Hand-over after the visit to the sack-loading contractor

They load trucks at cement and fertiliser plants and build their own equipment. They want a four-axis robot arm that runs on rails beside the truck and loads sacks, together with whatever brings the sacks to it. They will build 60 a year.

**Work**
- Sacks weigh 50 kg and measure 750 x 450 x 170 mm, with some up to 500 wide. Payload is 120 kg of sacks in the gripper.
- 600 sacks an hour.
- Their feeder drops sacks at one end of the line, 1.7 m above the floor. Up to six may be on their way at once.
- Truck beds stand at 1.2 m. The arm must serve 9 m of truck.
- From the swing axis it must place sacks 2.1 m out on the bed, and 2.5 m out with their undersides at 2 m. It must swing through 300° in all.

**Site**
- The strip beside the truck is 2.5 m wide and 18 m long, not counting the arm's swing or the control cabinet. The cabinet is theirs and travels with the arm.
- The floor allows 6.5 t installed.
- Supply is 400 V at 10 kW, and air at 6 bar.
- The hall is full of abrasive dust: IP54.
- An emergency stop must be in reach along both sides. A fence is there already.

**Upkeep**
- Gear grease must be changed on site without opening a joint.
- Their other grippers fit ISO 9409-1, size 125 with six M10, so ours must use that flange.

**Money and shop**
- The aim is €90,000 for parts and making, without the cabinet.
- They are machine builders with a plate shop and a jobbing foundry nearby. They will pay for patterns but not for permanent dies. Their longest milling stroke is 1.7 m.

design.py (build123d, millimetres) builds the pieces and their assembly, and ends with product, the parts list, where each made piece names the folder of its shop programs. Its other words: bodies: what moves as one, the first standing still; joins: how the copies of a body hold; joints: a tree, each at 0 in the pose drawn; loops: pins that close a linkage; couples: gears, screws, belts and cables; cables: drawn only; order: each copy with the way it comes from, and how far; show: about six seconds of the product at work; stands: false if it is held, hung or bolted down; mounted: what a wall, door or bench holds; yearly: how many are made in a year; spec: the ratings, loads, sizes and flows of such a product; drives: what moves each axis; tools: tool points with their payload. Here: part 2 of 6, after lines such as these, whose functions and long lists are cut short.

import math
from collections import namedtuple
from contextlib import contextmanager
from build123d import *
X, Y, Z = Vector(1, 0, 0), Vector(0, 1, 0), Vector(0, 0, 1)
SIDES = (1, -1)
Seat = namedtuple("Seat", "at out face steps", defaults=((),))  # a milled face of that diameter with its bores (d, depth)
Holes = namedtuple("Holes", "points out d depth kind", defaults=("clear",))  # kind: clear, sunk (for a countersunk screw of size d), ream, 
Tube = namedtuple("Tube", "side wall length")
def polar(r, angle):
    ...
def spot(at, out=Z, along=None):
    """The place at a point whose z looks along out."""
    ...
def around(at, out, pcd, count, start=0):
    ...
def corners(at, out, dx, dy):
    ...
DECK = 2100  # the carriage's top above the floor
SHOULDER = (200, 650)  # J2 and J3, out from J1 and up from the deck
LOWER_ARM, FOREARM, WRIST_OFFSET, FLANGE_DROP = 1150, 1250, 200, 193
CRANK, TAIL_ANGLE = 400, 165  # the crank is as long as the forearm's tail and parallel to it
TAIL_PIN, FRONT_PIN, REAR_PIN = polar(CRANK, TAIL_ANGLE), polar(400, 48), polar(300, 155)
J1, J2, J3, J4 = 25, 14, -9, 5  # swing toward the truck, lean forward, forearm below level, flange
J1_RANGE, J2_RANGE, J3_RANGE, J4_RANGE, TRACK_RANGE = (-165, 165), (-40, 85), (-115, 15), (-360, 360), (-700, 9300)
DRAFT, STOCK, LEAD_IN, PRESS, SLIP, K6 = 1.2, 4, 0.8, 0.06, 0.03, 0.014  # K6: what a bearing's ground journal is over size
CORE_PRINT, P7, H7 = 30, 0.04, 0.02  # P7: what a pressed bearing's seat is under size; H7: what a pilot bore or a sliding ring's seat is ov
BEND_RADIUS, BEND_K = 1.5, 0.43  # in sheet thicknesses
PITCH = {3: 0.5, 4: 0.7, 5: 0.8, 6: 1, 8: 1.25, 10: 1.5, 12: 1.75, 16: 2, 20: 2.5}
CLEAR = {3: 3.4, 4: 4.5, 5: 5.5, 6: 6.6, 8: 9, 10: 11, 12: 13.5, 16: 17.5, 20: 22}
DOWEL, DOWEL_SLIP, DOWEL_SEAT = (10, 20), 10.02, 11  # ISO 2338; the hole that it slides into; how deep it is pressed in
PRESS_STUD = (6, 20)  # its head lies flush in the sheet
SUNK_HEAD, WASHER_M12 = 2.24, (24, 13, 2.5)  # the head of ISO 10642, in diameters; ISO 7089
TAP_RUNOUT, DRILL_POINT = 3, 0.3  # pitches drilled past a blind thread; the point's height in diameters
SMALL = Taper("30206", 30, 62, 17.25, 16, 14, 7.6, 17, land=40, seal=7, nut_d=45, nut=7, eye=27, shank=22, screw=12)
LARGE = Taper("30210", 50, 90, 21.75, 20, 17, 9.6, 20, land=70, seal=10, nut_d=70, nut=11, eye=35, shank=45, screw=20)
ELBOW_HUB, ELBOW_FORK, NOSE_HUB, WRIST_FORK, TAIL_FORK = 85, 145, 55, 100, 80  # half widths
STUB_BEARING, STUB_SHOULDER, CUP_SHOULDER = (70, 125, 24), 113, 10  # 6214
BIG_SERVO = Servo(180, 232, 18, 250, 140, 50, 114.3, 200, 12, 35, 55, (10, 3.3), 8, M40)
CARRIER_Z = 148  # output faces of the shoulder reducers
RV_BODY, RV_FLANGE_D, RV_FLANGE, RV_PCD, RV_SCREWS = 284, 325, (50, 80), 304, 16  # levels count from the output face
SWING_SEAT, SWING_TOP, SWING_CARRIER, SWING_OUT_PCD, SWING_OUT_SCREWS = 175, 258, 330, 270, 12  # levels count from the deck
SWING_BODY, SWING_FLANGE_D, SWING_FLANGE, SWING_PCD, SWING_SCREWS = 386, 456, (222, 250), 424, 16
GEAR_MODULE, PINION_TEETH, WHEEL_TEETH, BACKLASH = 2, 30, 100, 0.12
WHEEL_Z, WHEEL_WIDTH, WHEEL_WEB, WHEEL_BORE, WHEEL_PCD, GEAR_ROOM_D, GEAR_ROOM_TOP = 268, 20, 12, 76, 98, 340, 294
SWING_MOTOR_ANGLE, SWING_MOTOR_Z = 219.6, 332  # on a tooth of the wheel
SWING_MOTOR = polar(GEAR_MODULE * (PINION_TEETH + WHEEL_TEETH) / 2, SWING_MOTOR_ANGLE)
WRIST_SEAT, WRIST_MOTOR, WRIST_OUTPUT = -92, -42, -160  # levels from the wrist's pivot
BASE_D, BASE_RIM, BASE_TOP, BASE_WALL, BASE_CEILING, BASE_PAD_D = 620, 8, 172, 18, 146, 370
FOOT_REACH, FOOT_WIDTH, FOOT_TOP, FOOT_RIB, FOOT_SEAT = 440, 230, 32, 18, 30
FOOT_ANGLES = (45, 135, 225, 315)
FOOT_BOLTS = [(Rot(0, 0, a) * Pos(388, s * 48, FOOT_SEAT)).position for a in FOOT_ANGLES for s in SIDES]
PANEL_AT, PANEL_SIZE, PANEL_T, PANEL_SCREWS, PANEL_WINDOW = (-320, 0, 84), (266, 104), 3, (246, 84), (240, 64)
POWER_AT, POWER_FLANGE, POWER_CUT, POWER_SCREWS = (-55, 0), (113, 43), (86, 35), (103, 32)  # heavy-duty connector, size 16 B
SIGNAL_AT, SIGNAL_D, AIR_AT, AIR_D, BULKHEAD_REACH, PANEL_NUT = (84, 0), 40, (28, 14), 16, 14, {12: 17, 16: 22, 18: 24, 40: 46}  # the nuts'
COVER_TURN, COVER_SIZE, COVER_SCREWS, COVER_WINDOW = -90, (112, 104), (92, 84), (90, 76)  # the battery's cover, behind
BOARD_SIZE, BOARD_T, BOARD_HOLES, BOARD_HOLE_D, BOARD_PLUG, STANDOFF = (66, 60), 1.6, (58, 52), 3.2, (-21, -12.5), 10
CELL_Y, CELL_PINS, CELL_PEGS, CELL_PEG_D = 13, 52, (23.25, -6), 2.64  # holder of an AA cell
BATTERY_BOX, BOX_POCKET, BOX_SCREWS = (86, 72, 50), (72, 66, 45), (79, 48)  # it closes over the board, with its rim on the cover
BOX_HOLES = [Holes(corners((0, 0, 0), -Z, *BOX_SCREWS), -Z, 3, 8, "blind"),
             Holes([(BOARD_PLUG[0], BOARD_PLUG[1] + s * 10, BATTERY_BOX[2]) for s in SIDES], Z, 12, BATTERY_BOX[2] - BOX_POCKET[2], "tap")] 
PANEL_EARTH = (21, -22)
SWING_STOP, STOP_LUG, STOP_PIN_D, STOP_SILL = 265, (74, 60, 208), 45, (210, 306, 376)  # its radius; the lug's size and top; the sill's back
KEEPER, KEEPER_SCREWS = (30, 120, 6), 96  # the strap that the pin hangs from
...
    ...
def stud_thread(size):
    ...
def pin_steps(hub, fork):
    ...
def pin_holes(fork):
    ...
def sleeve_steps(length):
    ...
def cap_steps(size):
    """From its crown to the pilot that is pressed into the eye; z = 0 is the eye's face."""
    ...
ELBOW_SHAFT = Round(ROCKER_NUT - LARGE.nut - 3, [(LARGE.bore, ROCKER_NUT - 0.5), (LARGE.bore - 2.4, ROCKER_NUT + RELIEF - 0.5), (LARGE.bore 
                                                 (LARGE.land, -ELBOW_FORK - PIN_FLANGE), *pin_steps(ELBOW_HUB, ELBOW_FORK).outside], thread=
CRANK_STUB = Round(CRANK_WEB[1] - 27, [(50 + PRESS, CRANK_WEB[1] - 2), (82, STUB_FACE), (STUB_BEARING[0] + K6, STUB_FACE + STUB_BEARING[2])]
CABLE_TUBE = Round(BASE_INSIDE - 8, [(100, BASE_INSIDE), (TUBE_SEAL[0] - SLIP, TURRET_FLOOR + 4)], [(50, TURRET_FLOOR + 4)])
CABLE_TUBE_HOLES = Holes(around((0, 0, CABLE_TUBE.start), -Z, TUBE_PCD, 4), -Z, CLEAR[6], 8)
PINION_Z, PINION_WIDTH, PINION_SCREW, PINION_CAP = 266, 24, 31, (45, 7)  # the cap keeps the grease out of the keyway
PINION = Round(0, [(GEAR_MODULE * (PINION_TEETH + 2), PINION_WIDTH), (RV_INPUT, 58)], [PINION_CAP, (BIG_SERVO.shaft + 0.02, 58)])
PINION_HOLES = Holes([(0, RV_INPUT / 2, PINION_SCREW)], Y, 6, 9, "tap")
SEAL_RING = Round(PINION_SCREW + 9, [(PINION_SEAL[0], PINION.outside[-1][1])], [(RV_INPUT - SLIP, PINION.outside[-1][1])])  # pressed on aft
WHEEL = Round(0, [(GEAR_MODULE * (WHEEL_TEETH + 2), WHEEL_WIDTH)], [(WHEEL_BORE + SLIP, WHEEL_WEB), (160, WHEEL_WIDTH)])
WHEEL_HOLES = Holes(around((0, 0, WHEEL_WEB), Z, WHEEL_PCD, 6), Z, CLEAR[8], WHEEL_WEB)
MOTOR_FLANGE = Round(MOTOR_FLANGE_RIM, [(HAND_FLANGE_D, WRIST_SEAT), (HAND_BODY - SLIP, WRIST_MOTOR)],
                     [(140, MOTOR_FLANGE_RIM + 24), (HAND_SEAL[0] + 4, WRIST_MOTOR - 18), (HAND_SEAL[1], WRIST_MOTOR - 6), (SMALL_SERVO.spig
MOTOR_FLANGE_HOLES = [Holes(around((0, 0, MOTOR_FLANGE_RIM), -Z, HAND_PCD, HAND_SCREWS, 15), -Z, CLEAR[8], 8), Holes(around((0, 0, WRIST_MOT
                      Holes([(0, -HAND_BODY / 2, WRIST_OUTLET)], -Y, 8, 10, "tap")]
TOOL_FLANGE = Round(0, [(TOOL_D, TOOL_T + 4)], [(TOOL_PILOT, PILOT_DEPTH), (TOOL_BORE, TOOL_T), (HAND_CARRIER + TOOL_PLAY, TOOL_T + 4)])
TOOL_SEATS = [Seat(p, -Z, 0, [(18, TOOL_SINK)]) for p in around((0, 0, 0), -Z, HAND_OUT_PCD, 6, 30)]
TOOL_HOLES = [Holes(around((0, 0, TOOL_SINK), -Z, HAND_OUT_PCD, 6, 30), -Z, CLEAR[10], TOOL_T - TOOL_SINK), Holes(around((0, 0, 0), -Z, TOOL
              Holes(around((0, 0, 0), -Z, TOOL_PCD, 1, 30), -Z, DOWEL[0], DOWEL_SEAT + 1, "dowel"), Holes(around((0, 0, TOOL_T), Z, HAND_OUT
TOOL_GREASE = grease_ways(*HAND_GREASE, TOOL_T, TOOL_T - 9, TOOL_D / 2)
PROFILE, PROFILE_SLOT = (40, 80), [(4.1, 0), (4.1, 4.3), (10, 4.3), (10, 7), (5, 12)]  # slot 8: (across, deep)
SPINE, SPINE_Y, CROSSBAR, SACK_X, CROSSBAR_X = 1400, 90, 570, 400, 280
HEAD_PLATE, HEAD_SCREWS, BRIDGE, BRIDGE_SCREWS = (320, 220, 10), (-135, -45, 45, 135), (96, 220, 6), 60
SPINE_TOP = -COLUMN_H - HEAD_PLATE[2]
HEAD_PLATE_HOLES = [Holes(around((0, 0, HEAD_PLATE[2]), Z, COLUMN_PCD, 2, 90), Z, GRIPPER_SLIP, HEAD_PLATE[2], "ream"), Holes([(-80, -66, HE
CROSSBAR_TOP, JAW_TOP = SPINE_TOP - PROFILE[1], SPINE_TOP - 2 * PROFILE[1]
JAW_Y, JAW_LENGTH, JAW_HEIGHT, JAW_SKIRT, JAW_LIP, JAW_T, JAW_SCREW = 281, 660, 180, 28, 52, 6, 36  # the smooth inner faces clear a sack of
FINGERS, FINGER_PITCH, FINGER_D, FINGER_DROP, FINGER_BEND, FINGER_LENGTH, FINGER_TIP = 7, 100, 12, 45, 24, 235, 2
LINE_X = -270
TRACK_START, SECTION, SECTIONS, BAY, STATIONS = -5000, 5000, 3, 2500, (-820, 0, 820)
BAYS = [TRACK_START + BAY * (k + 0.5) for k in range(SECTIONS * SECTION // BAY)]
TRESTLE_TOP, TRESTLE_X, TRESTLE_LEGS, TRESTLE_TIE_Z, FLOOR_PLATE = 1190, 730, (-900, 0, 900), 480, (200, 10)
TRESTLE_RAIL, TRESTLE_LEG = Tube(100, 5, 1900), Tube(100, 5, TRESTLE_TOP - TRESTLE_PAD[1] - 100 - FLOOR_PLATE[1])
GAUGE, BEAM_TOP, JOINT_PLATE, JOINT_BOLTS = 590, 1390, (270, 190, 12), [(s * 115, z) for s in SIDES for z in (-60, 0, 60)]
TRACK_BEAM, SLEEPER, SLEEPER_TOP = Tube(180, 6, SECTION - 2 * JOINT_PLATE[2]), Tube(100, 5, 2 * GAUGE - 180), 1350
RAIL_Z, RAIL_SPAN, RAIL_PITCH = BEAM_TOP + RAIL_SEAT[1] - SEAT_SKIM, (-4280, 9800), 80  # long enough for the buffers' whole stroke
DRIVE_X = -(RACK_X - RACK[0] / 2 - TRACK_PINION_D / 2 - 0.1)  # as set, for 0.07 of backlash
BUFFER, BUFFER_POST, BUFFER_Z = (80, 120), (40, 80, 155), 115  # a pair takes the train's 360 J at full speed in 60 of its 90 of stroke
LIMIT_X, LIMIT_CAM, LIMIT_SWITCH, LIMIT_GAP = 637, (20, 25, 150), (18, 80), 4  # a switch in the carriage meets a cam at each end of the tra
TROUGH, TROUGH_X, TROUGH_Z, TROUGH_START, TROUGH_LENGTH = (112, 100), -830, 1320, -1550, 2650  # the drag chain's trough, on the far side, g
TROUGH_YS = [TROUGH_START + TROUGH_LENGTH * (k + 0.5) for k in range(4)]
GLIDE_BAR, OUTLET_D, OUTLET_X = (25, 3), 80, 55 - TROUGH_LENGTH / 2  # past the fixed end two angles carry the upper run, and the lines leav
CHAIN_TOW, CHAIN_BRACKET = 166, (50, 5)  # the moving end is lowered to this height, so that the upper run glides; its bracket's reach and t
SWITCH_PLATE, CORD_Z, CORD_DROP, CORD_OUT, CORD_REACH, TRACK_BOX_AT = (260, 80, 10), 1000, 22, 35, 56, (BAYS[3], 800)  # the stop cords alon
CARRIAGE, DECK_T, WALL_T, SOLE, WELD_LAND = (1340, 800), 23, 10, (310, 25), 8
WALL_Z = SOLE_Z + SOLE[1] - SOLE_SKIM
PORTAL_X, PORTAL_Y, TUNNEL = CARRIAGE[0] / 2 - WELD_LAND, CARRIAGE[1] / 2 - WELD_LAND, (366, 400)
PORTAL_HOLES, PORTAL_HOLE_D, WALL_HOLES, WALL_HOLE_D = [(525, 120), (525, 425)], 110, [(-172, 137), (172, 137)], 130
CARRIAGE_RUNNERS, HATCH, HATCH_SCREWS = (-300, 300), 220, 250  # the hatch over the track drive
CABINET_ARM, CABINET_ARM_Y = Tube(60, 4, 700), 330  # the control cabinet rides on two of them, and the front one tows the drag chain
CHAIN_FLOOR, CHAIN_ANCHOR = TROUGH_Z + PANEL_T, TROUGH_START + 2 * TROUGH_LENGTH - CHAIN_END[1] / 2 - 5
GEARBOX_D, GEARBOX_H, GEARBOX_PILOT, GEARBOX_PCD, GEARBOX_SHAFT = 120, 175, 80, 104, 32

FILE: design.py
# The gearbox stands on a plate that is screwed to the sole from above, and lifts out through the hatch with its pinion.
# The plate turns about a dowel; an eccentric bush in its fork moves the pinion 0.75 each way to set the mesh
DRIVE_PLATE, DRIVE_SCREWS, DRIVE_HOLE_D, DRIVE_OPENING, DRIVE_PIVOT = (136, 208, 20), (90, 164), 17, 130, 86
ECCENTRIC, ECCENTRIC_HEAD = (18, 1.5), (22, 6)  # diameter and throw; flats and height
GEARBOX_Z, GEARBOX_COLLAR = WALL_Z + DRIVE_PLATE[2] - 1, 28  # the collar holds its output bearing
GEARBOX_SEAT = Seat((0, 0, GEARBOX_Z - WALL_Z), Z, GEARBOX_D + 4, [(GEARBOX_PILOT + H7, DRIVE_PLATE[2] - 0.5)])
DRIVE_PLATE_HOLES = [Holes(around((0, 0, 0), -Z, GEARBOX_PCD, 4, 45), -Z, CLEAR[10], DRIVE_PLATE[2]), Holes([(0, -DRIVE_PIVOT, 0)], -Z, DOWEL[0], DRIVE_PLATE[2], "ream")]
DRIVE_SOLE_HOLES = [Holes(corners((-DRIVE_X, 0, SOLE[1]), Z, *DRIVE_SCREWS), Z, 12, SOLE[1], "tap"), Holes([(-DRIVE_X, -DRIVE_PIVOT, SOLE[1])], Z, 10, SOLE[1], "tap"),
                    Holes([(-DRIVE_X, DRIVE_PIVOT, SOLE[1])], Z, DOWEL_SLIP, SOLE[1], "ream")]
TRACK_PINION_Z, TRACK_KEY, END_WASHER, END_RECESS = RAIL_Z + 1 - GEARBOX_Z, (10, 3.3), (44, 13.5, 4), 10  # the pinion sits on a key of DIN 6885, drawn to the shaft's shoulder by an end screw
TRACK_HUB = -GEARBOX_COLLAR - 1 - TRACK_PINION_Z
DECK_HOLES = [Holes([(p.X - LINE_X, p.Y, DECK_T) for p in FOOT_BOLTS], Z, 20, DECK_T, "tap"), Holes(corners((DRIVE_X, 0, DECK_T), Z, HATCH_SCREWS, HATCH_SCREWS), Z, 6, 12, "blind")]
STOP_BOX, STOP_AT, TERMINAL_BOX, TERMINAL_AT = (72, 72, 50), (570, 270), (200, 150, 90), (0, 400)
STOP_HOLES = Holes([(STOP_AT[0] + s * (STOP_BOX[0] / 2 + 9), STOP_AT[1], 0) for s in SIDES], -Z, 6, WALL_T, "tap")
EARTH_DROP = 135  # the carriage's earth screw, under the terminal box
TERMINAL_HOLES = Holes([(s * (TERMINAL_BOX[0] / 2 + 9), TERMINAL_AT[1], 0) for s in SIDES] + [(0, TERMINAL_AT[1] - EARTH_DROP, 0)], -Z, 6, WALL_T, "tap")
SWITCH_PLATE_HOLES = Holes([(s * (size[0] / 2 + 9), 0, SWITCH_PLATE[2]) for size in (STOP_BOX, TERMINAL_BOX) for s in SIDES], Z, 6, SWITCH_PLATE[2], "tap")

# ---------------------------------------------------------------- table and its frame
TABLE_Y, TABLE_LENGTH, TABLE_X, TABLE_Z, TABLE_H, TABLE_T, TABLE_LIP, NOTCH = -1700, 1700, 380, 1930, 210, 4, 80, (50, 70)  # the rollers' belts run outside the open fingers
ROLLERS, ROLLER_D, ROLLER_Z, ROLLER_HEAD, LINK_BELT, BELT_LANES = 16, 60, 2114, 43, (8, 2.5), (5, 15)
TEETH = [FINGER_PITCH * (k - ROLLERS // 2) for k in range(ROLLERS + 1)]
ROLLER_YS = [TABLE_Y + y for y in TEETH[-2::-1]]
ROLLER_LENGTH = 2 * (TABLE_X - TABLE_T)
FRAME_Z, FRAME_X, POST_YS, LEG_YS = 1685, 330, (-880, -1680, -2520), (-1960, -3440)
FRAME_RAIL, FRAME_CROSS, TABLE_POST, OUTRIGGER = Tube(60, 4, 3270), Tube(60, 4, 2 * FRAME_X - 60), Tube(60, 4, TABLE_Z - FRAME_Z - 30), Tube(60, 4, GAUGE - FRAME_X - 60)
FRAME_OUT = FRAME_X + FRAME_RAIL.side / 2
SIDE_RAIL, FRAME_LEG, BRACE, SHOE = Tube(60, 4, LEG_YS[0] - LEG_YS[1] + 60), Tube(50, 4, FRAME_Z - 30 - WALL_Z), Tube(30, 3, 160), (116, 130)
SHOE_YS, OUTRIGGER_YS = ([y - s * inward for y, s in zip(LEG_YS, SIDES)] for inward in (30, 120))  # a driver passes the outriggers to the shoes' screws
BUFFER_X, BUFFER_YS = 596, (LEG_YS[1] - FRAME_LEG.side / 2 + TRACK_RANGE[0] - BUFFER[1] - 5, PORTAL_Y + TRACK_RANGE[1] + BUFFER[1] + 5)  # they meet the legs and the rear portal
RAMP_POST, RAMP_POST_Y, RAMP_BOLT_Z, RAMP_BOLT_YS = Tube(60, 4, 260), -2880, 1950, (-3700, -3780)
ENTRY_BOLT_YS = (*RAMP_BOLT_YS, -4080)
CRUSH_SLEEVE = (12, 1.5)  # welded in where the ramp's screws pass through the tubes
FRAME_RAIL_HOLES = Holes([(30, 0, TABLE_Y + TABLE_LENGTH / 2 - y) for y in ENTRY_BOLT_YS], X, CRUSH_SLEEVE[0] + 0.2, 60)
RAMP_POST_HOLES = Holes([(30, 0, RAMP_BOLT_Z - FRAME_Z - 30)], X, CRUSH_SLEEVE[0] + 0.2, 60)
TOW_BAR = Tube(60, 4, 530)
TOW_X, TOW_Z, TOW_PLATE, TOW_SCREWS = (ROLLER_LENGTH - TOW_BAR.side) / 2, 1985, (80, 140, 10), 100
TOW_HOLES = Holes([(s * TOW_X, TOW_Z - WALL_Z + t * TOW_SCREWS / 2, WALL_T) for s in SIDES for t in SIDES], Z, 10, WALL_T, "tap")
END_STOP = (160, 92, 2170)  # height, flanges, middle
GEARMOTOR_H, GEARMOTOR_FEET, GEARMOTOR_FOOT_Z, GEARMOTOR_PULLEY, SHELF = 85, (120, 70), 135, 50, (150, 8)
SHELF_HOLES = Holes(corners((GEARMOTOR_FOOT_Z - ROLLER_LENGTH / 2, 0, SHELF[1]), Z, *GEARMOTOR_FEET[::-1]), Z, 8, SHELF[1], "tap")
GEARMOTOR_Z = FRAME_Z + 30 + SHELF[1] + GEARMOTOR_H
SENSOR_ROLLERS = (1, 9)
CLEAT, CLEAT_PITCH, CLEAT_CABLES = (112, 20, 24), 12, (9, 9, 9, 6, 6, 6)  # holds the table's cables to its posts
CLEAT_HOLES = Holes([(-TABLE_POST.side / 2, 0, z) for z in (80, 100)], -X, 4, TABLE_POST.wall, "tap")

# ---------------------------------------------------------------- ramp (x down the slope from the head drum) and long belt
RAMP_HEAD, RAMP_ANGLE, RAMP_NOSE, NOSE_D, RAMP_X, RAMP_T = (-2650, 2084), 19, (1535, 38), 32, 300, 5
DRUM_D, DRUM_WALL, DRUM_LENGTH, DRUM_DISC, DRUM_SHAFT_D, DRUM_SHAFT, DRUM_KEY = 108, 4, 550, 10, 25, (-400, 350), (-355, 50, 8, 4)  # key: middle, length, width, depth
DRUM_BODY, CROWN = (40, RAMP_X), (0.7, 150)  # the shaft between its journals; each end of the shell tapers, which centres the belt
LAGGING, GLUE_LINE = 4, 0.05  # grooved rubber, bonded on every drum
SHELL_D = DRUM_D - 2 * LAGGING
BELT_WIDTH, BELT_T, UNIT_BOLTS, TAKE_UP = 500, 3, 70, (40, 36, 12, 105)  # bolt square of a UCF205; the take-up lug: width, height, thickness, place
RAMP_BELT_T, TAKE_UP_DROP = 2, 25  # thin, for the small nose; the take-up screw passes under a gearmotor
UNIT_SIDE, UNIT_GRUB, WORM_CASE, WORM_CENTRES = 95, 31, (56, 96), 63
DRUM_MOTORS = {"Drum": (138, 0, 220), "Belt": (176, 20, 290)}  # the ramp's and the long belt's: diameter, neck and length
RAMP_OUTLINE = [(-70, -72, 0, 24), (1262, -72, 0, 40), (*RAMP_NOSE, NOSE_D / 2), (1480, 60, 0, 100), (-70, 60, 0, 24)]
RAMP_BED, BED_T = (80, 1470, 50), 3  # from, to, flanges
BED_TOP, NOSE_LENGTH = DRUM_D / 2 - 0.5, 2 * (RAMP_X - RAMP_T)
GUIDE_H, GUIDE_LEVEL, GUIDE_Z, GUIDE_LEGS, GUIDE_FLARE = 70, 97, 254, (1250, 100), 20  # its lower end opens to 576
GUIDE_BRACKETS, GUIDE_BRACKET, GUIDE_BRACKET_LEVELS, GUIDE_SCREWS = (420, 1020), (60, 4), (6, 72, 124), 30  # their places; width and thickness; foot, knee and top
GUIDE_HOLES = Holes([(x, 0, 0) for x in GUIDE_BRACKETS], -Z, PRESS_STUD[0], BED_T)
RAMP_BED_SCREWS, RAMP_SCREW_DROP = [*[x + s * GUIDE_SCREWS / 2 for x in GUIDE_BRACKETS for s in SIDES], 1440], 30
ENTRY_GUIDE, ENTRY_Y, ENTRY_LEGS, ENTRY_BENDS = (84, 6), -3520, (625, 155, 380), (45, -60)  # ahead of the ramp the pair narrows from 700 to the belt's width
ENTRY_WINDOWS, SENSOR_EYE = [100 + 80 * k for k in range(4)], 50  # from its tip; a sack sensor looks through the first
BELT_Z, BED_X, BED_H, DRUM_OUT = 1540, 300, 120, 130
BED_SCREW_Z, BED_END_SCREWS, DRUM_PLATE = 60, (110, 200), (-135, 370, 112)
RAMP_TAKE_UP, BELT_TAKE_UP = (-8, 8), (-72, 8)  # how far a drum can be set; the long belt takes 55 of its two drums' 144, which gives 1.8 kN a strand
STAND = (8, 60, BELT_Z + 20 - SLEEPER_TOP)
IDLER_D, IDLER_END, BELT_SAG = 50, 20, 9  # one in each bay carries the return strand
IDLER_Z = BELT_Z - DRUM_D / 2 - BELT_T - IDLER_D / 2
STAND_HOLES = [Holes([(STAND[0] / 2, 0, z - SLEEPER_TOP)], X, CLEAR[d], STAND[0]) for z, d in ((BELT_Z + BED_TOP - BED_SCREW_Z, 6), (IDLER_Z, 8))]
BED_HOLES = [Holes([(t * x, s * BED_X, BED_SCREW_Z) for t in SIDES for x in (STATIONS[2], *(BAY / 2 - e for e in BED_END_SCREWS))], Y * s, CLEAR[6], BED_T) for s in SIDES]
RAMP_BED_HOLES = [Holes([(x, s * (RAMP_X - RAMP_T), RAMP_SCREW_DROP) for x in RAMP_BED_SCREWS], Y * s, CLEAR[6], BED_T) for s in SIDES]
TAKE_UP_HOLE = Holes([(0, 12, TAKE_UP[2])], Z, 10, TAKE_UP[2], "tap")

# ---------------------------------------------------------------- where the bodies stand
LINE = Pos(LINE_X, 0, 0)
BASE = Pos(0, 0, DECK)
TURRET = BASE * Rot(0, 0, J1 - 90)
CHEEKS = TURRET * Rot(90, 0, 0)
AT_SHOULDER = CHEEKS * Pos(SHOULDER)
AT_ELBOW = AT_SHOULDER * Pos(polar(LOWER_ARM, 90 - J2))
AT_WRIST = AT_ELBOW * Pos(polar(FOREARM, J3))
LEAN, LIFT = Rot(0, 0, 90 - J2), Rot(0, 0, J3)
ON_LOWER, ON_FORE, ON_CRANK = AT_SHOULDER * LEAN, AT_ELBOW * LIFT, AT_SHOULDER * LIFT * Rot(0, 0, TAIL_ANGLE)
HAND = AT_WRIST * spot((WRIST_OFFSET, 0, 0), Y)
TOOL = HAND * Pos(0, 0, -FLANGE_DROP) * Rot(0, 0, J4)
RAMP = LINE * spot((0, *RAMP_HEAD), -X, -Y) * Rot(0, 0, -RAMP_ANGLE)
RAMP_BOLTS = [(RAMP_POST_Y, RAMP_BOLT_Z), *[(y, FRAME_Z) for y in RAMP_BOLT_YS]]
RAMP_SIDE_HOLES = [(RAMP.inverse() * LINE * Pos(0, y, z)).position for y, z in RAMP_BOLTS]
SWING_SERVO = TURRET * Pos(*SWING_MOTOR, SWING_MOTOR_Z) * Rot(0, 0, SWING_MOTOR_ANGLE)  # its plugs look away from the harness
SWING_SHAFT = SWING_SERVO * Rot(0, 0, -90)
HARNESS_HANGER = BASE * spot((-HARNESS_TURN, -CLIP_EYE - HANGER[1], -DECK_T), Y)
HARNESS_BRACKET = TURRET * Pos(0, 0, HARNESS_FOOT[1]) * Rot(0, 0, 90)
WRIST_SERVO = HAND * Pos(0, 0, WRIST_MOTOR)
TRACK_DRIVE = LINE * Pos(DRIVE_X, 0, GEARBOX_Z)
TRACK_MOTOR = TRACK_DRIVE * Pos(0, 0, GEARBOX_H)
PANEL = BASE * spot(PANEL_AT, -X)
COVER = BASE * spot(COVER_AT, COVER_OUT)
GREASE_FEED = BASE * spot(BASE_GREASE.points[0], -Z, -X)
BOARD = COVER * spot((0, 0, -STANDOFF), -Z)
BOARD_BOX = COVER * spot((0, 0, 0), -Z)
CLIPS = [AT_WRIST * Pos(WRIST_CLIP), TOOL * Pos(0, 0, SPINE_TOP) * spot(HEAD_PLATE_HOLES[1].points[0], Z, Y)]
TERMINALS = LINE * spot((-PORTAL_X, TERMINAL_AT[0], WALL_Z + TERMINAL_AT[1]), -X, -Y)
BASE_EARTH, CARRIAGE_EARTH = PANEL * spot((*PANEL_EARTH, 0), -Z, -X), TERMINALS * Pos(0, -EARTH_DROP)
TRACK_EARTH = LINE * spot((-GAUGE + JOINT_BOLTS[3][0], TRACK_START, BEAM_TOP - JOINT_PLATE[1] / 2 + JOINT_BOLTS[3][1]), -Y, -Z)
CABLE_ENTRY = LINE * spot((-PORTAL_X, WALL_HOLES[0][0], WALL_Z + WALL_HOLES[0][1]), -X, -Y)
STOP_STATION = LINE * spot((STOP_AT[0], PORTAL_Y, WALL_Z + STOP_AT[1]), Y, -X)
CORD_SWITCHES = [LINE * spot((s * (TRESTLE_X + TRESTLE_LEG.side / 2 + SWITCH_PLATE[2]), BAYS[-1] + TRESTLE_LEGS[-1], CORD_Z), X * s, Y * s) for s in SIDES]
TRACK_BOX = LINE * spot((-TRESTLE_X - TRESTLE_LEG.side / 2 - SWITCH_PLATE[2], *TRACK_BOX_AT), -X, -Y)
LIMIT = LINE * spot((-LIMIT_X, 0, WALL_Z), Z, Y)
CHAIN_ENDS = [LINE * Pos(TROUGH_X, CHAIN_ANCHOR, CHAIN_FLOOR), LINE * spot((TROUGH_X, -CABINET_ARM_Y, CHAIN_FLOOR + CHAIN_TOW), -Z)]
CHAIN_OUTLET = LINE * Pos(TROUGH_X, TROUGH_YS[2] + OUTLET_X, CHAIN_FLOOR)
BELT_TAIL, BELT_HEAD = (LINE * spot((0, y, BELT_Z), X * s, Y * s) for y, s in zip((TRACK_START - DRUM_OUT, TRACK_START + SECTIONS * SECTION + DRUM_OUT), SIDES))
BELT_MOTOR, RAMP_MOTOR = BELT_HEAD * spot((0, 0, BED_X + RAMP_T), Z, -Y), RAMP * spot((0, 0, -RAMP_X), -Z)
SENSORS = [LINE * spot((TABLE_X, ROLLER_YS[k], ROLLER_Z), X) for k in SENSOR_ROLLERS]
BRIDGES = [TOOL * spot((s * SACK_X, 0, CROSSBAR_TOP - BRIDGE[2]), Z, X * s) for s in SIDES]
JAWS = [bridge * spot((0, s * JAW_Y, BRIDGE[2] - PROFILE[1] - JAW_HEIGHT), -Y * s, X * s) for bridge in BRIDGES for s in (-1, 1)]


# ================================================================ features that many pieces share
def outline(marks):
    """A face wrapped anticlockwise round circles (x, y, r) and through rounded corners (x, y, 0, r)."""
    runs = []
    for a, b in zip(marks, [*marks[1:], marks[0]]):
        normal = math.degrees(math.atan2(b[1] - a[1], b[0] - a[0]) - math.acos((a[2] - b[2]) / math.dist(a[:2], b[:2])))
        runs.append([Vector(m[:2]) + Vector(polar(m[2], normal)) for m in (a, b)])
    with BuildSketch() as face:
        with BuildLine():
            for (start, end), (onward, _) in zip(runs, [*runs[1:], runs[0]]):
                Line(start, end)
                if (onward - end).length > 1e-6:
                    TangentArc(end, onward, tangent=end - start)
        make_face()
        for mark in marks:
            if len(mark) == 4:
                fillet(face.vertices().sort_by_distance((*mark[:2], 0))[0], mark[3])
    return face.sketch.face()


def disc(d, at=(0, 0)):
    with BuildSketch() as face:
        with Locations(at):
            Circle(d / 2)
    return face.sketch.face()


def oblong(x0, x1, y0, y1, r):
    return outline([(x0, y0, 0, r), (x1, y0, 0, r), (x1, y1, 0, r), (x0, y1, 0, r)])


def drafted(face, z0, z1, edge=0, parting=0, draft=DRAFT):
    """The face drawn from the parting down to z0 and up to z1, with draft and rounded outer edges."""
    halves = []
    for level in (z0, z1):
        if level != parting:
            with BuildPart() as half:
                extrude(face, abs(level - parting), dir=Z, taper=draft)
                if edge:
                    fillet(half.faces().sort_by(Axis.Z)[-1].edges(), edge)
                if level < parting:
                    mirror(about=Plane.XY, mode=Mode.REPLACE)
            halves.append(half.part)
    with BuildPart() as whole:
        with Locations((0, 0, parting)):
            add(halves)
    return whole.part


def link_body(marks, plan, edge, inset=0):
    """A link whose side follows marks and whose width flows along plan, drafted from its middle plane."""
    rows = [(x, half - inset) for x, half in plan]
    width = outline([(rows[0][0], -10, 0), (rows[-1][0], -10, 0), (*rows[-1], 0), *[(*row, 0, 800) for row in rows[-2:0:-1]], (*rows[0], 0)])
    with BuildPart() as link:
        extrude(outline(marks), max(half for _, half in rows) + 5, dir=Z, taper=DRAFT)
        extrude(Plane.XZ * width, 400, both=True, mode=Mode.INTERSECT)
        flank = [e for f in link.faces() if f.normal_at().Z > 0.9 for e in f.edges()]
        fillet([e for e in flank if sum(e.is_same(other) for other in flank) == 1], edge)
        mirror(about=Plane.XY)
    return link.part


def window(face, z0, z1):
    """An opening through a web, which the sand of both halves forms."""
    middle = (z0 + z1) / 2
    return [drafted(face, middle, z1 + 1, parting=z1 + 1, draft=4), drafted(face, z0 - 1, middle, parting=z0 - 1, draft=4)]


def eye_core(at, bore, half, parting=0):
    """A round core through a boss, which leaves stock in its bore."""
    return drafted(disc(bore - 2 * STOCK, at), -half - CORE_PRINT, half + CORE_PRINT, parting=parting)


def revolved(points):
    with BuildPart() as part:
        with BuildSketch(Plane.XZ):
            with BuildLine():
                Polyline(*points, close=True)
            make_face()
        revolve(axis=Axis.Z)
    return part.part


def contour(start, steps, way, edge):
    """The (r, z) corners of stepped diameters, with a lead-in on each edge that stands out; way is 1 outside, -1 in a bore."""
    points, levels = [], [start, *(z for _, z in steps)]
    for k, (d, _) in enumerate(steps):
        for end, other in ((0, k - 1), (1, k + 1)):
            rise = way * (d - steps[other][0]) / 2 if 0 <= other < len(steps) else 9
            z, c = levels[k + end], edge if d and rise > edge + 0.2 else 0
            pair = [(d / 2 - way * c, z), (d / 2, z + (-c if end else c))] if c else [(d / 2, z)]
            points += pair[::-1] if end else pair
    return points


def turned(piece, edge=LEAD_IN):
    inside = piece.inside or [(0, piece.outside[-1][1])]
    return revolved(contour(piece.start, piece.outside, 1, edge) + contour(piece.start, inside, -1, edge)[::-1])


def ring(od, bore, z0, z1):
    return revolved([(bore / 2, z0), (od / 2, z0), (od / 2, z1), (bore / 2, z1)])


def block(x0, x1, y0, y1, z0, z1, r=0):
    with BuildPart() as part:
        with Locations(((x0 + x1) / 2, (y0 + y1) / 2, (z0 + z1) / 2)):
            Box(abs(x1 - x0), abs(y1 - y0), abs(z1 - z0))
        if r:
            fillet(part.edges().filter_by(Axis.Z), r)
    return part.part


def seat_cutter(seat):
    top = max([seat.face, *(d + 2 * LEAD_IN for d, _ in seat.steps)]) / 2
    points, level = [(0, 3 * STOCK), (top, 3 * STOCK), (top, 0)], 0
    for d, depth in seat.steps:
        points += [(d / 2 + LEAD_IN, level), (d / 2, level - LEAD_IN), (d / 2, -depth)]
        level = -depth
    return revolved(list(dict.fromkeys([*points, (0, level)])))


def hole_cutter(holes):
    r = holes.d / 2
    if holes.kind == "sunk":
        head, r = SUNK_HEAD * r, CLEAR[holes.d] / 2
        return revolved([(0, 1), (head + 1, 1), (r, r - head), (r, -holes.depth - 1), (0, -holes.depth - 1)])
    if holes.kind == "blind":
        core, bottom = r - PITCH[holes.d] / 2, -holes.depth - TAP_RUNOUT * PITCH[holes.d]
        return revolved([(0, 1), (r, 1), (r, -holes.depth), (core, -holes.depth), (core, bottom), (0, bottom - 2 * core * DRILL_POINT)])
    return revolved([(0, 1), (r, 1), (r, -holes.depth - 1), (0, -holes.depth - 1 - holes.d * DRILL_POINT)])


def mill(seats):
    """Cuts faces and bores into the piece that is being built."""
    add([spot(seat.at, seat.out) * seat_cutter(seat) for seat in seats], mode=Mode.SUBTRACT)


def drill(*patterns):
    """Cuts patterns of holes into the piece that is being built."""
    for holes in patterns:
        cutter = hole_cutter(holes)
        with Locations(*[spot(p, holes.out) for p in holes.points]):
            add(cutter, mode=Mode.SUBTRACT)


def hob(teeth, width):
    """Cuts involute teeth of 20 degrees, the first on +x, into the piece that is being built."""
    pitch = GEAR_MODULE * teeth / 2
    base, root, tip = pitch * math.cos(math.radians(20)), pitch - 1.25 * GEAR_MODULE, pitch + GEAR_MODULE + 0.2
    involute = lambda r: math.degrees(math.tan(a := math.acos(min(base / r, 1))) - a)
    half = lambda r: 90 / teeth + math.degrees(BACKLASH / 2 / pitch) - involute(pitch) + involute(r)
    low = max(base, root + 0.4)
    with BuildSketch(mode=Mode.PRIVATE) as gap:
        with BuildLine():
            for s in SIDES:
                Line(*[polar(r, s * half(r)) for r in (root, low)])
                ThreePointArc(*[polar(r, s * half(r)) for r in (low, pitch, tip)])
            for r in (root, tip):
                Line(*[polar(r, s * half(r)) for s in SIDES])
        make_face()
    cutter = extrude(gap.sketch, width, dir=Z, mode=Mode.PRIVATE)
    with PolarLocations(0, teeth, 180 / teeth):
        add(cutter, mode=Mode.SUBTRACT)


def keyway(servo, z0, z1, play=0):
    return block(0, servo.shaft / 2 + servo.key[1] - play, -servo.key[0] / 2, servo.key[0] / 2, z0, z1)


# ================================================================ the arm's castings
def base_casting():
    r, half = BASE_D / 2, FOOT_WIDTH / 2
    with BuildPart() as foot:
        add(drafted(oblong(230, FOOT_REACH, -half, half, 22), BASE_RIM, BASE_TOP - 8, parting=BASE_RIM))
        with BuildSketch(Plane.XZ):  # the ribs' slope
            Polygon((FOOT_REACH - 12, FOOT_TOP + 4), (FOOT_REACH + 10, FOOT_TOP + 4), (FOOT_REACH + 10, BASE_TOP), (r - 24, BASE_TOP), align=None)
        extrude(amount=FOOT_WIDTH, both=True, mode=Mode.SUBTRACT)
        add(drafted(oblong(200, 500, FOOT_RIB - half, half - FOOT_RIB, 20), FOOT_TOP, BASE_TOP, 8, BASE_TOP, 2), mode=Mode.SUBTRACT)
        add(drafted(oblong(*FOOT_SOLE[:2], -FOOT_SOLE[2], FOOT_SOLE[2], 20), -STOCK, BASE_RIM, parting=BASE_RIM, draft=3))
    with BuildPart() as base:
        add(drafted(disc(BASE_D), BASE_RIM, BASE_TOP, 14, BASE_RIM))
        add(drafted(disc(BASE_PAD_D), BASE_TOP - 1, SWING_SEAT + 5 + STOCK, parting=BASE_TOP - 1, draft=8))
        with Locations(*[Rot(0, 0, a) for a in FOOT_ANGLES]):
            add(foot.part)
        for turn, (width, _) in ((0, PANEL_SIZE), (COVER_TURN, COVER_SIZE)):  # pads for the connector panel and the battery's cover
            add(Rot(0, 0, turn) * drafted(oblong(PANEL_AT[0] - STOCK - 1, -250, -width / 2 - 5, width / 2 + 5, 5), BASE_RIM, 142, 3, BASE_RIM))
        thick, wide, top = STOP_LUG
        add(drafted(oblong(-thick / 2, thick / 2, SWING_STOP - wide / 2, SWING_STOP + wide / 2, 14), BASE_TOP - 6, top + STOCK, 10, BASE_TOP - 6))
    return base.part


def base_cores():
    """The room under the reducer, the two windows, and the flat faces of their pads."""
    with BuildPart() as core:
        add(drafted(disc(BASE_D - 2 * BASE_WALL), -CORE_PRINT, BASE_CEILING, 14, BASE_RIM, 1.6))
        for turn, (width, _), opening in ((0, PANEL_SIZE, PANEL_WINDOW), (COVER_TURN, COVER_SIZE, COVER_WINDOW)):
            with Locations(Rot(0, 0, turn)):
                add(drafted(oblong(PANEL_AT[0] - 50, PANEL_AT[0], -width / 2 - 18, width / 2 + 18, 5), -CORE_PRINT, 156, parting=BASE_RIM))
                add(block(PANEL_AT[0] - 20, PANEL_AT[0], -width / 2 - 5, width / 2 + 5, BASE_RIM, 142))
            with BuildSketch(Plane.YZ.rotated((0, 0, turn)).offset(PANEL_AT[0] - 10)):
                with Locations((0, PANEL_AT[2])):
                    RectangleRounded(*opening, 12)
            extrude(amount=80)
    return [core.part]

def make_base():
    with BuildPart() as base:
        add(base_casting())
        add(base_cores(), mode=Mode.SUBTRACT)
        split(bisect_by=Plane.XY)  # the soles
        mill(BASE_SEATS)
        drill(*BASE_HOLES, *PANEL_HOLES)
    return base.part


def turret_casting():
    with BuildPart() as turret:
        add(drafted(outline(LUG_CHEEK), -CHEEK_OUT, 0, 7))
        add(drafted(outline(PLAIN_CHEEK), 0, CHEEK_OUT, 7))
        add(drafted(disc(80, LEVEL_PIN), LEVEL_STUD.at[2] - STOCK, 5 - CHEEK_OUT, parting=5 - CHEEK_OUT, draft=4))
        r, low = TURRET_RING_D / 2, SWING_FLANGE[1]
        with Locations(spot((0, 0, 0), Y)):
            add(revolved([(0, low - 2), (r - 18, low - 2), (r - 2, low + 4), (r - 2, TURRET_FLOOR - 16), (r - 12, TURRET_FLOOR - 6), (0, TURRET_FLOOR - 0.5)]))
        add(turret_bosses())
        half, levels, out = RING_LUG[0] / 2, [RING_LUG_LEVEL - s * RING_LUG[1] / 2 for s in SIDES], r + RING_LUG[2]
        add([drafted(oblong(-half - 5, half + 5, levels[0] - 5, levels[1] + 5, 11), -out, out, 4), drafted(oblong(-out, 20 - r, *levels, 6), -half, half, 4)])
    return turret.part


def turret_bosses():
    """The seat of the J1 motor, which the main core forms."""
    return [spot(p, Y) * drafted(disc(d), -20, STOCK, parting=-20, draft=4) for p, d in [(SWING_MOTOR_AT, 142), *[(p, 34) for p in SWING_MOTOR_BOLTS]]]


def stop_ledges():
    """The seats of the shoulder's stop pads, at both ends of the apron."""
    back, foot = SHOULDER[0] + LEDGE_BACK, SHOULDER[1] - LEDGE_FOOT
    with BuildPart() as ledges:
        with BuildSketch(Plane.XY.offset(STOP_Z - STOP_PAD[0] / 2 - 2)):
            add(oblong(back, back + 100, foot, SHOULDER[1], 6))
            with Locations(LEDGE):
                Rectangle(200, 300, align=(Align.MAX, Align.CENTER), mode=Mode.SUBTRACT)
        extrude(amount=CHEEK_RECESS - STOP_Z + STOP_PAD[0] / 2 + 3)
        mirror(about=Plane.XY)
    return ledges.part


def stop_sill():
    """It ties both cheeks together behind the apron, and holds J1's stop pin."""
    back, under, top = STOP_SILL
    return block(back, APRON_IN + 30, under, top, -CHEEK_RECESS - 1, CHEEK_RECESS + 1, 8)


def turret_cores():
    height, width, opening = APRON_WINDOW
    room = [(-170, TURRET_FLOOR, 0, 20), (APRON_IN, TURRET_FLOOR, 0, 24), (APRON_IN, APRON_TOP, 0, 6), (440, APRON_TOP, 0, 20), (440, 890, 0, 20), (-170, 890, 0, 20)]
    with BuildPart() as main:
        add(drafted(outline(room), -CHEEK_IN, CHEEK_IN, 10))
        add(drafted(oblong(APRON_IN - 30, 420, height - opening / 2, height + opening / 2, 14), -width / 2, width / 2, 10))
        add(drafted(disc(RV_BODY - 2 * STOCK, SHOULDER), -CHEEK_OUT, CHEEK_OUT))
        with Locations([spot((*SHOULDER, s * (CARRIER_Z + RV_FLANGE[0] + 3)), Z * s) for s in SIDES]):
            add(drafted(disc(RV_FLANGE_D - 3), 0, 80))
        add([drafted(outline(PLAIN_RECESS), 0, CHEEK_RECESS, 10), drafted(outline(LUG_RECESS), -CHEEK_RECESS, 0, 5)])
        add(drafted(disc(52, LEVEL_PIN), LEVEL_STUD.at[2] + stud_head(LEVEL_STUD), 0, 5))  # a well for the stud's screw
        add([*turret_bosses(), stop_ledges(), stop_sill()], mode=Mode.SUBTRACT)
    with BuildPart() as gear_room:
        with Locations(spot((0, 0, 0), Y)):
            r, wall, low = TURRET_RING_D / 2 - 18, GEAR_ROOM_D / 2 - STOCK, SWING_FLANGE[1] - 2
            add(revolved([(0, low - 40), (r - 14, low - 24), (r, low), (wall, low), (wall, GEAR_ROOM_TOP - 2), (0, GEAR_ROOM_TOP - 2)]))
    return [main.part, gear_room.part]


def make_turret():
    with BuildPart() as turret:
        add(turret_casting())
        add(turret_cores(), mode=Mode.SUBTRACT)
        mill(TURRET_SEATS)
        drill(STOP_PIN_BORE, *TURRET_HOLES)
    return turret.part


def servo_face(servo):
    """The motor's square flange with its corners cut."""
    with BuildSketch() as face:
        Rectangle(servo.side, servo.side)
        fillet(face.vertices(), round((servo.side * math.sqrt(2) - servo.corner) / 2 / (math.sqrt(2) - 1)))
    return face.sketch.face()


def motor_pedestal_casting():
    with BuildPart() as pedestal:
        add(drafted(disc(RV_FLANGE_D), -STOCK, PEDESTAL_RIM + 2, 2, -STOCK))
        add(drafted(disc(PEDESTAL_DOME[0]), PEDESTAL_RIM, PEDESTAL_DOME[1], 10, PEDESTAL_RIM, 3))
        add(drafted(servo_face(BIG_SERVO._replace(side=BIG_SERVO.side + 4, corner=BIG_SERVO.corner + 4)), 50, PEDESTAL_H + STOCK, parting=50))
    return pedestal.part


def make_motor_pedestal():
    with BuildPart() as pedestal:
        add(motor_pedestal_casting())
        add(revolved(PEDESTAL_ROOM), mode=Mode.SUBTRACT)
        mill(PEDESTAL_SEATS)
        drill(*PEDESTAL_HOLES)
    return pedestal.part


def window_prints(places, size, half):
    """Oval arms of a core, which leave the windows in both sides of a link."""
    reach = (size[0] - size[1]) / 2
    arm = drafted(outline([(-reach, 0, size[1] / 2 + 2), (reach, 0, size[1] / 2 + 2)]), -half, half)
    return [Pos(x, y) * Rot(0, 0, turn) * arm for x, y, turn in places]


def lower_arm_casting():
    with BuildPart() as arm:
        add(link_body(LOWER_OUTLINE, LOWER_PLAN, 12))
        add(drafted(disc(LOWER_BOSS), LOWER_HALF - 5, CARRIER_Z + STOCK, parting=LOWER_HALF - 5))
        add(drafted(disc(122, (LOWER_ARM, 0)), -ELBOW_FORK - STOCK, ELBOW_FORK + STOCK))
        add(Rot(0, 0, LOWER_HEEL) * drafted(outline(HEEL), 0, LOWER_HALF - 2, 4))
    return arm.part


def cable_way():
    return drafted(oblong(60, 900, -CABLE_WAY / 2, CABLE_WAY / 2, 24), -32, 32, 20)


def lower_arm_cores():
    with BuildPart() as core:
        add(drafted(outline(LOWER_ROOM), LOWER_WALL - LOWER_HALF, LOWER_HALF - LOWER_WALL, 10))
        add(drafted(oblong(-230, LOWER_SLOT[0], -180, 180, 30), -LOWER_SLOT[1], LOWER_SLOT[1], 14))
        add(drafted(oblong(UPPER_SLOT[0], LOWER_ARM + 160, -160, 160, 60), -UPPER_SLOT[1], UPPER_SLOT[1], 55))
        add(cable_way())
        add(window_prints(LOWER_WINDOWS, LOWER_WINDOW, LOWER_HALF + CORE_PRINT))
        add([eye_core((0, 0), STUB_SHOULDER, CARRIER_Z), eye_core((LOWER_ARM, 0), LARGE.land, ELBOW_FORK)])
    return [core.part]


def make_lower_arm():
    with BuildPart() as arm:
        add(lower_arm_casting())
        add(lower_arm_cores(), mode=Mode.SUBTRACT)
        mill(LOWER_SEATS)
        drill(*LOWER_HOLES)
    return arm.part


def forearm_casting():
    with BuildPart() as arm:
        add(link_body(FORE_OUTLINE, FORE_PLAN, 13))
        for at, d, half in (((0, 0), 120, ELBOW_HUB), ((FOREARM, 0), 108, NOSE_HUB), (TAIL_PIN, 116, TAIL_FORK)):
            add(drafted(disc(d, at), -half - STOCK, half + STOCK))
    return arm.part


def forearm_inlet():  # the cables' way in
    return drafted(oblong(FORE_INLET - 45, FORE_INLET + 45, -20, 110, 24), -32, 32, 20)


def forearm_cores():
    with BuildPart() as core:
        add(link_body(FORE_ROOM, FORE_PLAN, 8, FORE_WALL))
        add(drafted(oblong(-520, TAIL_SLOT, -20, 240, 24), -LARGE.eye - 4, LARGE.eye + 4, 12))
        add(drafted(oblong(-320, -200, 86, 136, 20), -24, 24, 14))
        add(forearm_inlet())
        add(window_prints(FORE_WINDOWS, FORE_WINDOW, 110))
        add(eye_core(TAIL_PIN, LARGE.land, TAIL_FORK))
    return [core.part, *[eye_core((x, 0), LARGE.od - CUP_SHOULDER, half) for x, half in ((0, ELBOW_HUB), (FOREARM, NOSE_HUB))]]


def make_forearm():
    with BuildPart() as arm:
        add(forearm_casting())
        add(forearm_cores(), mode=Mode.SUBTRACT)
        mill(FORE_SEATS)
        drill(*FORE_HOLES)
    return arm.part


def crank_casting():
    middle, top = sum(CRANK_WEB) / 2, CRANK_STUD.at[2] + STOCK
    with BuildPart() as crank:
        add(drafted(outline(CRANK_RIB), CRANK_WEB[0], RIB_TOP, 6, middle))
        add(Rot(0, 0, CRANK_HEEL) * drafted(outline(HEEL), CRANK_WEB[0], RIB_TOP, 4, middle))
        add(drafted(disc(2 * (LOWER_HUB + RIB_GAP)), CRANK_WEB[1], top, 6, top), mode=Mode.SUBTRACT)
        add(drafted(outline(RIB_POCKET), CRANK_WEB[1], RIB_TOP + 1, 8, RIB_TOP + 1, 3), mode=Mode.SUBTRACT)
        add(drafted(outline(CRANK_OUTLINE), *CRANK_WEB, 6, middle))
        add(Rot(0, 0, CRANK_TOE) * drafted(outline(TOE), *CRANK_WEB, 4, middle))
        add(drafted(disc(236), -CARRIER_Z - STOCK, middle, parting=middle))
        add(drafted(disc(118, (CRANK, 0)), middle, top, parting=middle, draft=5))
        add(drafted(disc(LARGE.bore - 2 * STOCK, (CRANK, 0)), top - LARGE.shank, top, 6, top, 3), mode=Mode.SUBTRACT)
    return crank.part


def make_crank():
    with BuildPart() as crank:
        add(crank_casting())
        mill(CRANK_SEATS)
        drill(*CRANK_HOLES, *CRANK_GREASE)
    return crank.part


def rod_casting(marks, length, half, eye, size):
    with BuildPart() as rod:
        add(drafted(outline(marks), -half, half, 8, draft=2))
        with Locations((0, 0), (length, 0)):
            add(drafted(disc(2 * eye), -size.eye - STOCK, size.eye + STOCK, 7, draft=2))
    return rod.part


def rod_cores(size, *xs):
    return [eye_core((x, 0), size.od - CUP_SHOULDER, size.eye) for x in xs]


def drive_rod_casting():
    return rod_casting(DRIVE_ROD_OUTLINE, LOWER_ARM, DRIVE_ROD_HALF, CRANK_EYE, LARGE)


def levelling_rod_casting(length):
    edge = [(110, -LEVEL_ROD_DEPTH, 0, 300), (length - 110, -LEVEL_ROD_DEPTH, 0, 300)]
    marks = [(0, 0, LEVEL_EYE - 6), *edge, (length, 0, LEVEL_EYE - 6), *[(x, -y, 0, r) for x, y, _, r in edge[::-1]]]
    return rod_casting(marks, length, LEVEL_ROD_HALF, LEVEL_EYE, SMALL)


def upper_levelling_rod_casting():
    with BuildPart() as rod:
        add(levelling_rod_casting(FOREARM))
        add(drafted(disc(ROD_RELIEF_D, ROD_RELIEF_AT), ROD_RELIEF_Z, LEVEL_ROD_HALF + 1, 8, LEVEL_ROD_HALF + 1, 2), mode=Mode.SUBTRACT)
    return rod.part


def make_drive_rod():
    with BuildPart() as rod:
        add(drive_rod_casting())
        add(rod_cores(LARGE, 0, LOWER_ARM), mode=Mode.SUBTRACT)
        mill(DRIVE_ROD_SEATS)
    return rod.part


def make_rear_levelling_rod():
    with BuildPart() as rod:
        add(levelling_rod_casting(LOWER_ARM))
        add(rod_cores(SMALL, 0, LOWER_ARM), mode=Mode.SUBTRACT)
        mill(REAR_ROD_SEATS)
    return rod.part


def make_upper_levelling_rod():
    with BuildPart() as rod:
        add(upper_levelling_rod_casting())
        add(rod_cores(SMALL, 0, FOREARM), mode=Mode.SUBTRACT)
        mill(UPPER_ROD_SEATS)
    return rod.part


def rocker_casting():
    with BuildPart() as rocker:
        add(drafted(outline(ROCKER_OUTLINE), -ROCKER_HALF, ROCKER_HALF, 7, draft=2))
        add(window(outline(ROCKER_WINDOW), -ROCKER_HALF, ROCKER_HALF), mode=Mode.SUBTRACT)
        add(drafted(disc(2 * ROCKER_HUB), -LARGE.eye - STOCK, LARGE.eye + STOCK, 6, draft=2))
        add(drafted(disc(2 * ROCKER_BOSS, FRONT_PIN), 0, FRONT_STUD.at[2] + STOCK, draft=2))
        add(drafted(disc(2 * ROCKER_BOSS, REAR_PIN), REAR_STUD.at[2] - STOCK, 0, draft=2))
    return rocker.part


def make_rocker():
    with BuildPart() as rocker:
        add(rocker_casting())
        add(rod_cores(LARGE, 0), mode=Mode.SUBTRACT)
        mill(ROCKER_SEATS)
        drill(*ROCKER_HOLES)
    return rocker.part


def wrist_housing_casting():
    middle = sum(POST_Z) / 2
    with BuildPart() as body:
        add(drafted(outline(WRIST_OUTLINE), middle, WRIST_LEFT, 5, middle))
        plan = outline([(-80, -120, 0), (WRIST_OFFSET + WRIST_NOSE, -120, 0), (WRIST_OFFSET + WRIST_NOSE - 6, WRIST_LEFT + 3, 0, 98), (-80, WRIST_LEFT + 3, 0)])
        extrude(Plane.XZ * plan, 200, both=True, mode=Mode.INTERSECT)
    with BuildPart() as gusset:
        add(drafted(oblong(*GUSSET[0], -70, 240, 8), middle, 0, parting=middle))
        with BuildSketch(Plane.YZ):
            Polygon(*GUSSET[1], align=None)
        extrude(amount=400, both=True, mode=Mode.INTERSECT)
    with BuildPart() as wrist:
        add(drafted(outline(POST_OUTLINE), *POST_Z, 6, middle, 2))
        add(window(outline(POST_WINDOW), *POST_Z), mode=Mode.SUBTRACT)
        add([body.part, gusset.part])
        add(drafted(disc(114), -WRIST_FORK - STOCK, WRIST_FORK + STOCK, parting=middle))
        add(drafted(disc(2 * ROCKER_BOSS, FRONT_PIN), POST_STUD.at[2] - STOCK, middle, parting=middle, draft=2))
    return wrist.part


def wrist_housing_cores():
    gap = drafted(outline([(-130, -150, 0, 20), (74, -150, 0, 20), (74, -40, 0, 40), (124, 40, 0, 20), (124, 110, 0, 20), (-130, 110, 0, 20)]), -NOSE_HUB - 4, NOSE_HUB + 4, parting=-NOSE_HUB - 4)
    return [gap + eye_core((0, 0), LARGE.land, WRIST_FORK, sum(POST_Z) / 2)]


def make_wrist_housing():
    with BuildPart() as wrist:
        add(wrist_housing_casting())
        add(wrist_housing_cores(), mode=Mode.SUBTRACT)
        mill(WRIST_SEATS)
        drill(*WRIST_HOLES)
    return wrist.part


# ================================================================ the arm's turned pieces and gears
def drilled(solid, *patterns):
    with BuildPart() as piece:
        add(solid)
        drill(*patterns)
    return piece.part


def make_rod_stud():
    return drilled(turned(stud_steps(SMALL)), stud_thread(SMALL))


def make_crank_stud():
    return drilled(turned(stud_steps(LARGE)), stud_thread(LARGE))


def make_elbow_shaft():
    return drilled(turned(ELBOW_SHAFT), pin_holes(ELBOW_FORK))


def make_wrist_pin():
    return drilled(turned(pin_steps(NOSE_HUB, WRIST_FORK)), pin_holes(WRIST_FORK))


def make_tail_pin():
    return drilled(turned(pin_steps(LARGE.eye, TAIL_FORK)), pin_holes(TAIL_FORK))


def make_elbow_sleeve():
    return turned(sleeve_steps(ELBOW_FORK - ELBOW_HUB))


def make_pin_sleeve():
    return turned(sleeve_steps(WRIST_FORK - NOSE_HUB))


def make_small_cap():
    return turned(cap_steps(SMALL))


def make_large_cap():
    return turned(cap_steps(LARGE))


def make_crank_stub():
    return turned(CRANK_STUB)


def make_stop_pin():
    return drilled(turned(STOP_PIN), STOP_PIN_THREAD)


def make_cable_tube():
    return drilled(turned(CABLE_TUBE), CABLE_TUBE_HOLES)


def make_swing_pinion():
    with BuildPart() as pinion:
        add(turned(PINION))
        hob(PINION_TEETH, PINION_WIDTH)
        add(keyway(BIG_SERVO, 0, PINION.outside[-1][1]), mode=Mode.SUBTRACT)
        drill(PINION_HOLES)
    return pinion.part


def make_seal_ring():
    return turned(SEAL_RING)


def make_centre_gear():
    with BuildPart() as wheel:
        add(turned(WHEEL))
        hob(WHEEL_TEETH, WHEEL_WIDTH)
        drill(WHEEL_HOLES)
    return wheel.part


def make_wrist_motor_flange():
    return drilled(turned(MOTOR_FLANGE), *MOTOR_FLANGE_HOLES)


def make_tool_flange():
    with BuildPart() as flange:
        add(turned(TOOL_FLANGE))
        mill(TOOL_SEATS)
        drill(*TOOL_HOLES, *TOOL_GREASE)
    return flange.part


# ================================================================ sheet and plate
Sheet = namedtuple("Sheet", "flat t walls kinks", defaults=((), ()))  # walls: the y of each flange's outer face; flanges fold up; kinks: a strip's bends (x, angle)


def allowance(t, angle=90):
    return math.radians(abs(angle)) * (BEND_RADIUS + BEND_K) * t


def unrolled(wall, height, t):
    """The y in the flat of what stands at that height on a flange."""
    return math.copysign(abs(wall) + height + allowance(t) - 2 * (BEND_RADIUS + 1) * t, wall)


def folded(sheet):
    flat, t, walls, _ = sheet
    outer = (BEND_RADIUS + 1) * t
    with BuildPart() as blank:
        extrude(flat, t, dir=Z)
    with BuildPart() as piece:
        add(blank.part)
        for wall in walls:
            way = math.copysign(1, wall)
            start, end = wall - way * outer, unrolled(wall, outer, t)
            add(block(-4000, 4000, start, way * 4000, -1, t + 1), mode=Mode.SUBTRACT)
            add(Pos(0, wall, outer) * Rot(90 * way, 0, 0) * Pos(0, -end, 0) * Compound((blank.part & block(-4000, 4000, end, way * 4000, -1, t + 1)).solids()))
            for tab in (blank.part & block(-4000, 4000, start, end, -1, t + 1)).solids():
                with BuildSketch(Plane.XZ.offset(-start)):
                    with Locations((tab.bounding_box().center().X, t / 2)):
                        Rectangle(tab.bounding_box().size.X, t)
                revolve(axis=Axis((0, start, outer), X * way), revolution_arc=90)
    return piece.part


def strip(legs, angles, t):
    """The flat length and the kinks of a strip whose underside runs along those legs."""
    x, kinks = 0, []
    for leg, angle in zip(legs, angles):
        gain = (BEND_RADIUS + (angle > 0)) * t * math.tan(math.radians(abs(angle)) / 2) - allowance(t, angle) / 2
        kinks.append((x + leg - gain, angle))
        x += leg - 2 * gain
    return x + legs[-1], kinks


def bend_centre(t, angle):
    return (BEND_RADIUS + 1) * t if angle > 0 else -BEND_RADIUS * t


def leg_places(kinks, t):
    """Where the flat lies for each leg of the bent strip."""
    places = [Location()]
    for x, angle in kinks:
        half, z = allowance(t, angle) / 2, bend_centre(t, angle)
        places.append(places[-1] * Pos(x - half, 0, z) * Rot(0, -angle, 0) * Pos(-x - half, 0, -z))
    return places


def kinked(sheet):
    flat, t, _, kinks = sheet
    box, places = flat.bounding_box(), leg_places(kinks, t)
    ends = [box.min.X - 1, *[x - s * allowance(t, angle) / 2 for x, angle in kinks for s in SIDES], box.max.X + 1]
    with BuildPart() as blank:
        extrude(flat, t, dir=Z)
    with BuildPart() as piece:
        add([place * (blank.part & block(start, end, -4000, 4000, -1, t + 1)) for place, start, end in zip(places, ends[::2], ends[1::2])])
        for place, start, (_, angle) in zip(places, ends[1::2], kinks):
            with BuildSketch(place * spot((start, box.center().Y, t / 2), X)):
                Rectangle(box.size.Y, t)
            revolve(axis=Axis((place * Pos(start, 0, bend_centre(t, angle))).position, -Y * angle), revolution_arc=abs(angle))
    return piece.part


def pierce(d, points):
    """Cuts round holes in the sketch that is being drawn."""
    with Locations(*[tuple(p)[:2] for p in points]):
        Circle(d / 2, mode=Mode.SUBTRACT)


def connector_panel_sheet():
    with BuildSketch() as flat:
        RectangleRounded(*PANEL_SIZE, 8)
        pierce(CLEAR[6], [*corners((0, 0, 0), Z, *PANEL_SCREWS), PANEL_EARTH])
        with Locations(POWER_AT):
            RectangleRounded(*POWER_CUT, 3, mode=Mode.SUBTRACT)
        pierce(CLEAR[4], corners(POWER_AT, Z, *POWER_SCREWS))
        pierce(SIGNAL_D + 0.4, [SIGNAL_AT])
        pierce(AIR_D + 0.4, [AIR_AT])
        pierce(GREASE_D + 0.4, [GREASE_AT])
    return Sheet(flat.sketch, PANEL_T)


def make_connector_panel():
    return folded(connector_panel_sheet())


def stop_pin_keeper_sheet():
    return bolted_plate(*KEEPER, CLEAR[8], [(0, k * KEEPER_SCREWS / 2) for k in (-1, 0, 1)])


def make_stop_pin_keeper():
    return folded(stop_pin_keeper_sheet())

def harness_bracket_sheet():
    """It stands beside the cable tube, and its arm holds the turret's clip over J1's axis."""
    (width, t), (past, height), middle = HANGER, CLIP_LAND, -HARNESS_FOOT[2]
    screws = [(middle, -p.X) for p in HARNESS_FOOT_HOLES.points]
    inner, outer, toe, top = middle - width / 2, middle + width / 2, screws[-1][1] - 12, unrolled(CLIP_EYE + t, HARNESS_RISE + height / 2, t)
    with BuildSketch() as flat:
        add(outline([(inner, toe, 0, 6), (outer, toe, 0, 6), (outer, top, 0, 30), (-past, top, 0, 4), (-past, top - height, 0, 4), (inner, top - height, 0, 12)]))
        pierce(CLEAR[6], screws)
    return Sheet(flat.sketch, t, [CLIP_EYE + t])


def make_harness_bracket():
    return drilled(folded(harness_bracket_sheet()), HARNESS_BRACKET_HOLE)


def battery_cover_sheet():
    with BuildSketch() as flat:
        RectangleRounded(*COVER_SIZE, 8)
        pierce(CLEAR[6], corners((0, 0, 0), Z, *COVER_SCREWS))
        pierce(CLEAR[3], [*corners((0, 0, 0), Z, *BOARD_HOLES), *corners((0, 0, 0), Z, *BOX_SCREWS)])
    return Sheet(flat.sketch, PANEL_T)


def make_battery_cover():
    return folded(battery_cover_sheet())


def make_battery_board():
    with BuildPart() as board:
        with BuildSketch():
            Rectangle(*BOARD_SIZE)
            pierce(BOARD_HOLE_D, corners((0, 0, 0), Z, *BOARD_HOLES))
            pierce(CELL_PEG_D, [(s * CELL_PEGS[0], CELL_Y + s * CELL_PEGS[1]) for s in SIDES])
        extrude(amount=BOARD_T)
    return board.part


def make_battery_box():
    """Milled from solid, open toward the cover."""
    (length, width, height), (inner, across, deep) = BATTERY_BOX, BOX_POCKET
    with BuildPart() as box:
        add(block(-length / 2, length / 2, -width / 2, width / 2, 0, height, 10))
        add(block(-inner / 2, inner / 2, -across / 2, across / 2, -1, deep, 6), mode=Mode.SUBTRACT)
        drill(*BOX_HOLES)
    return box.part
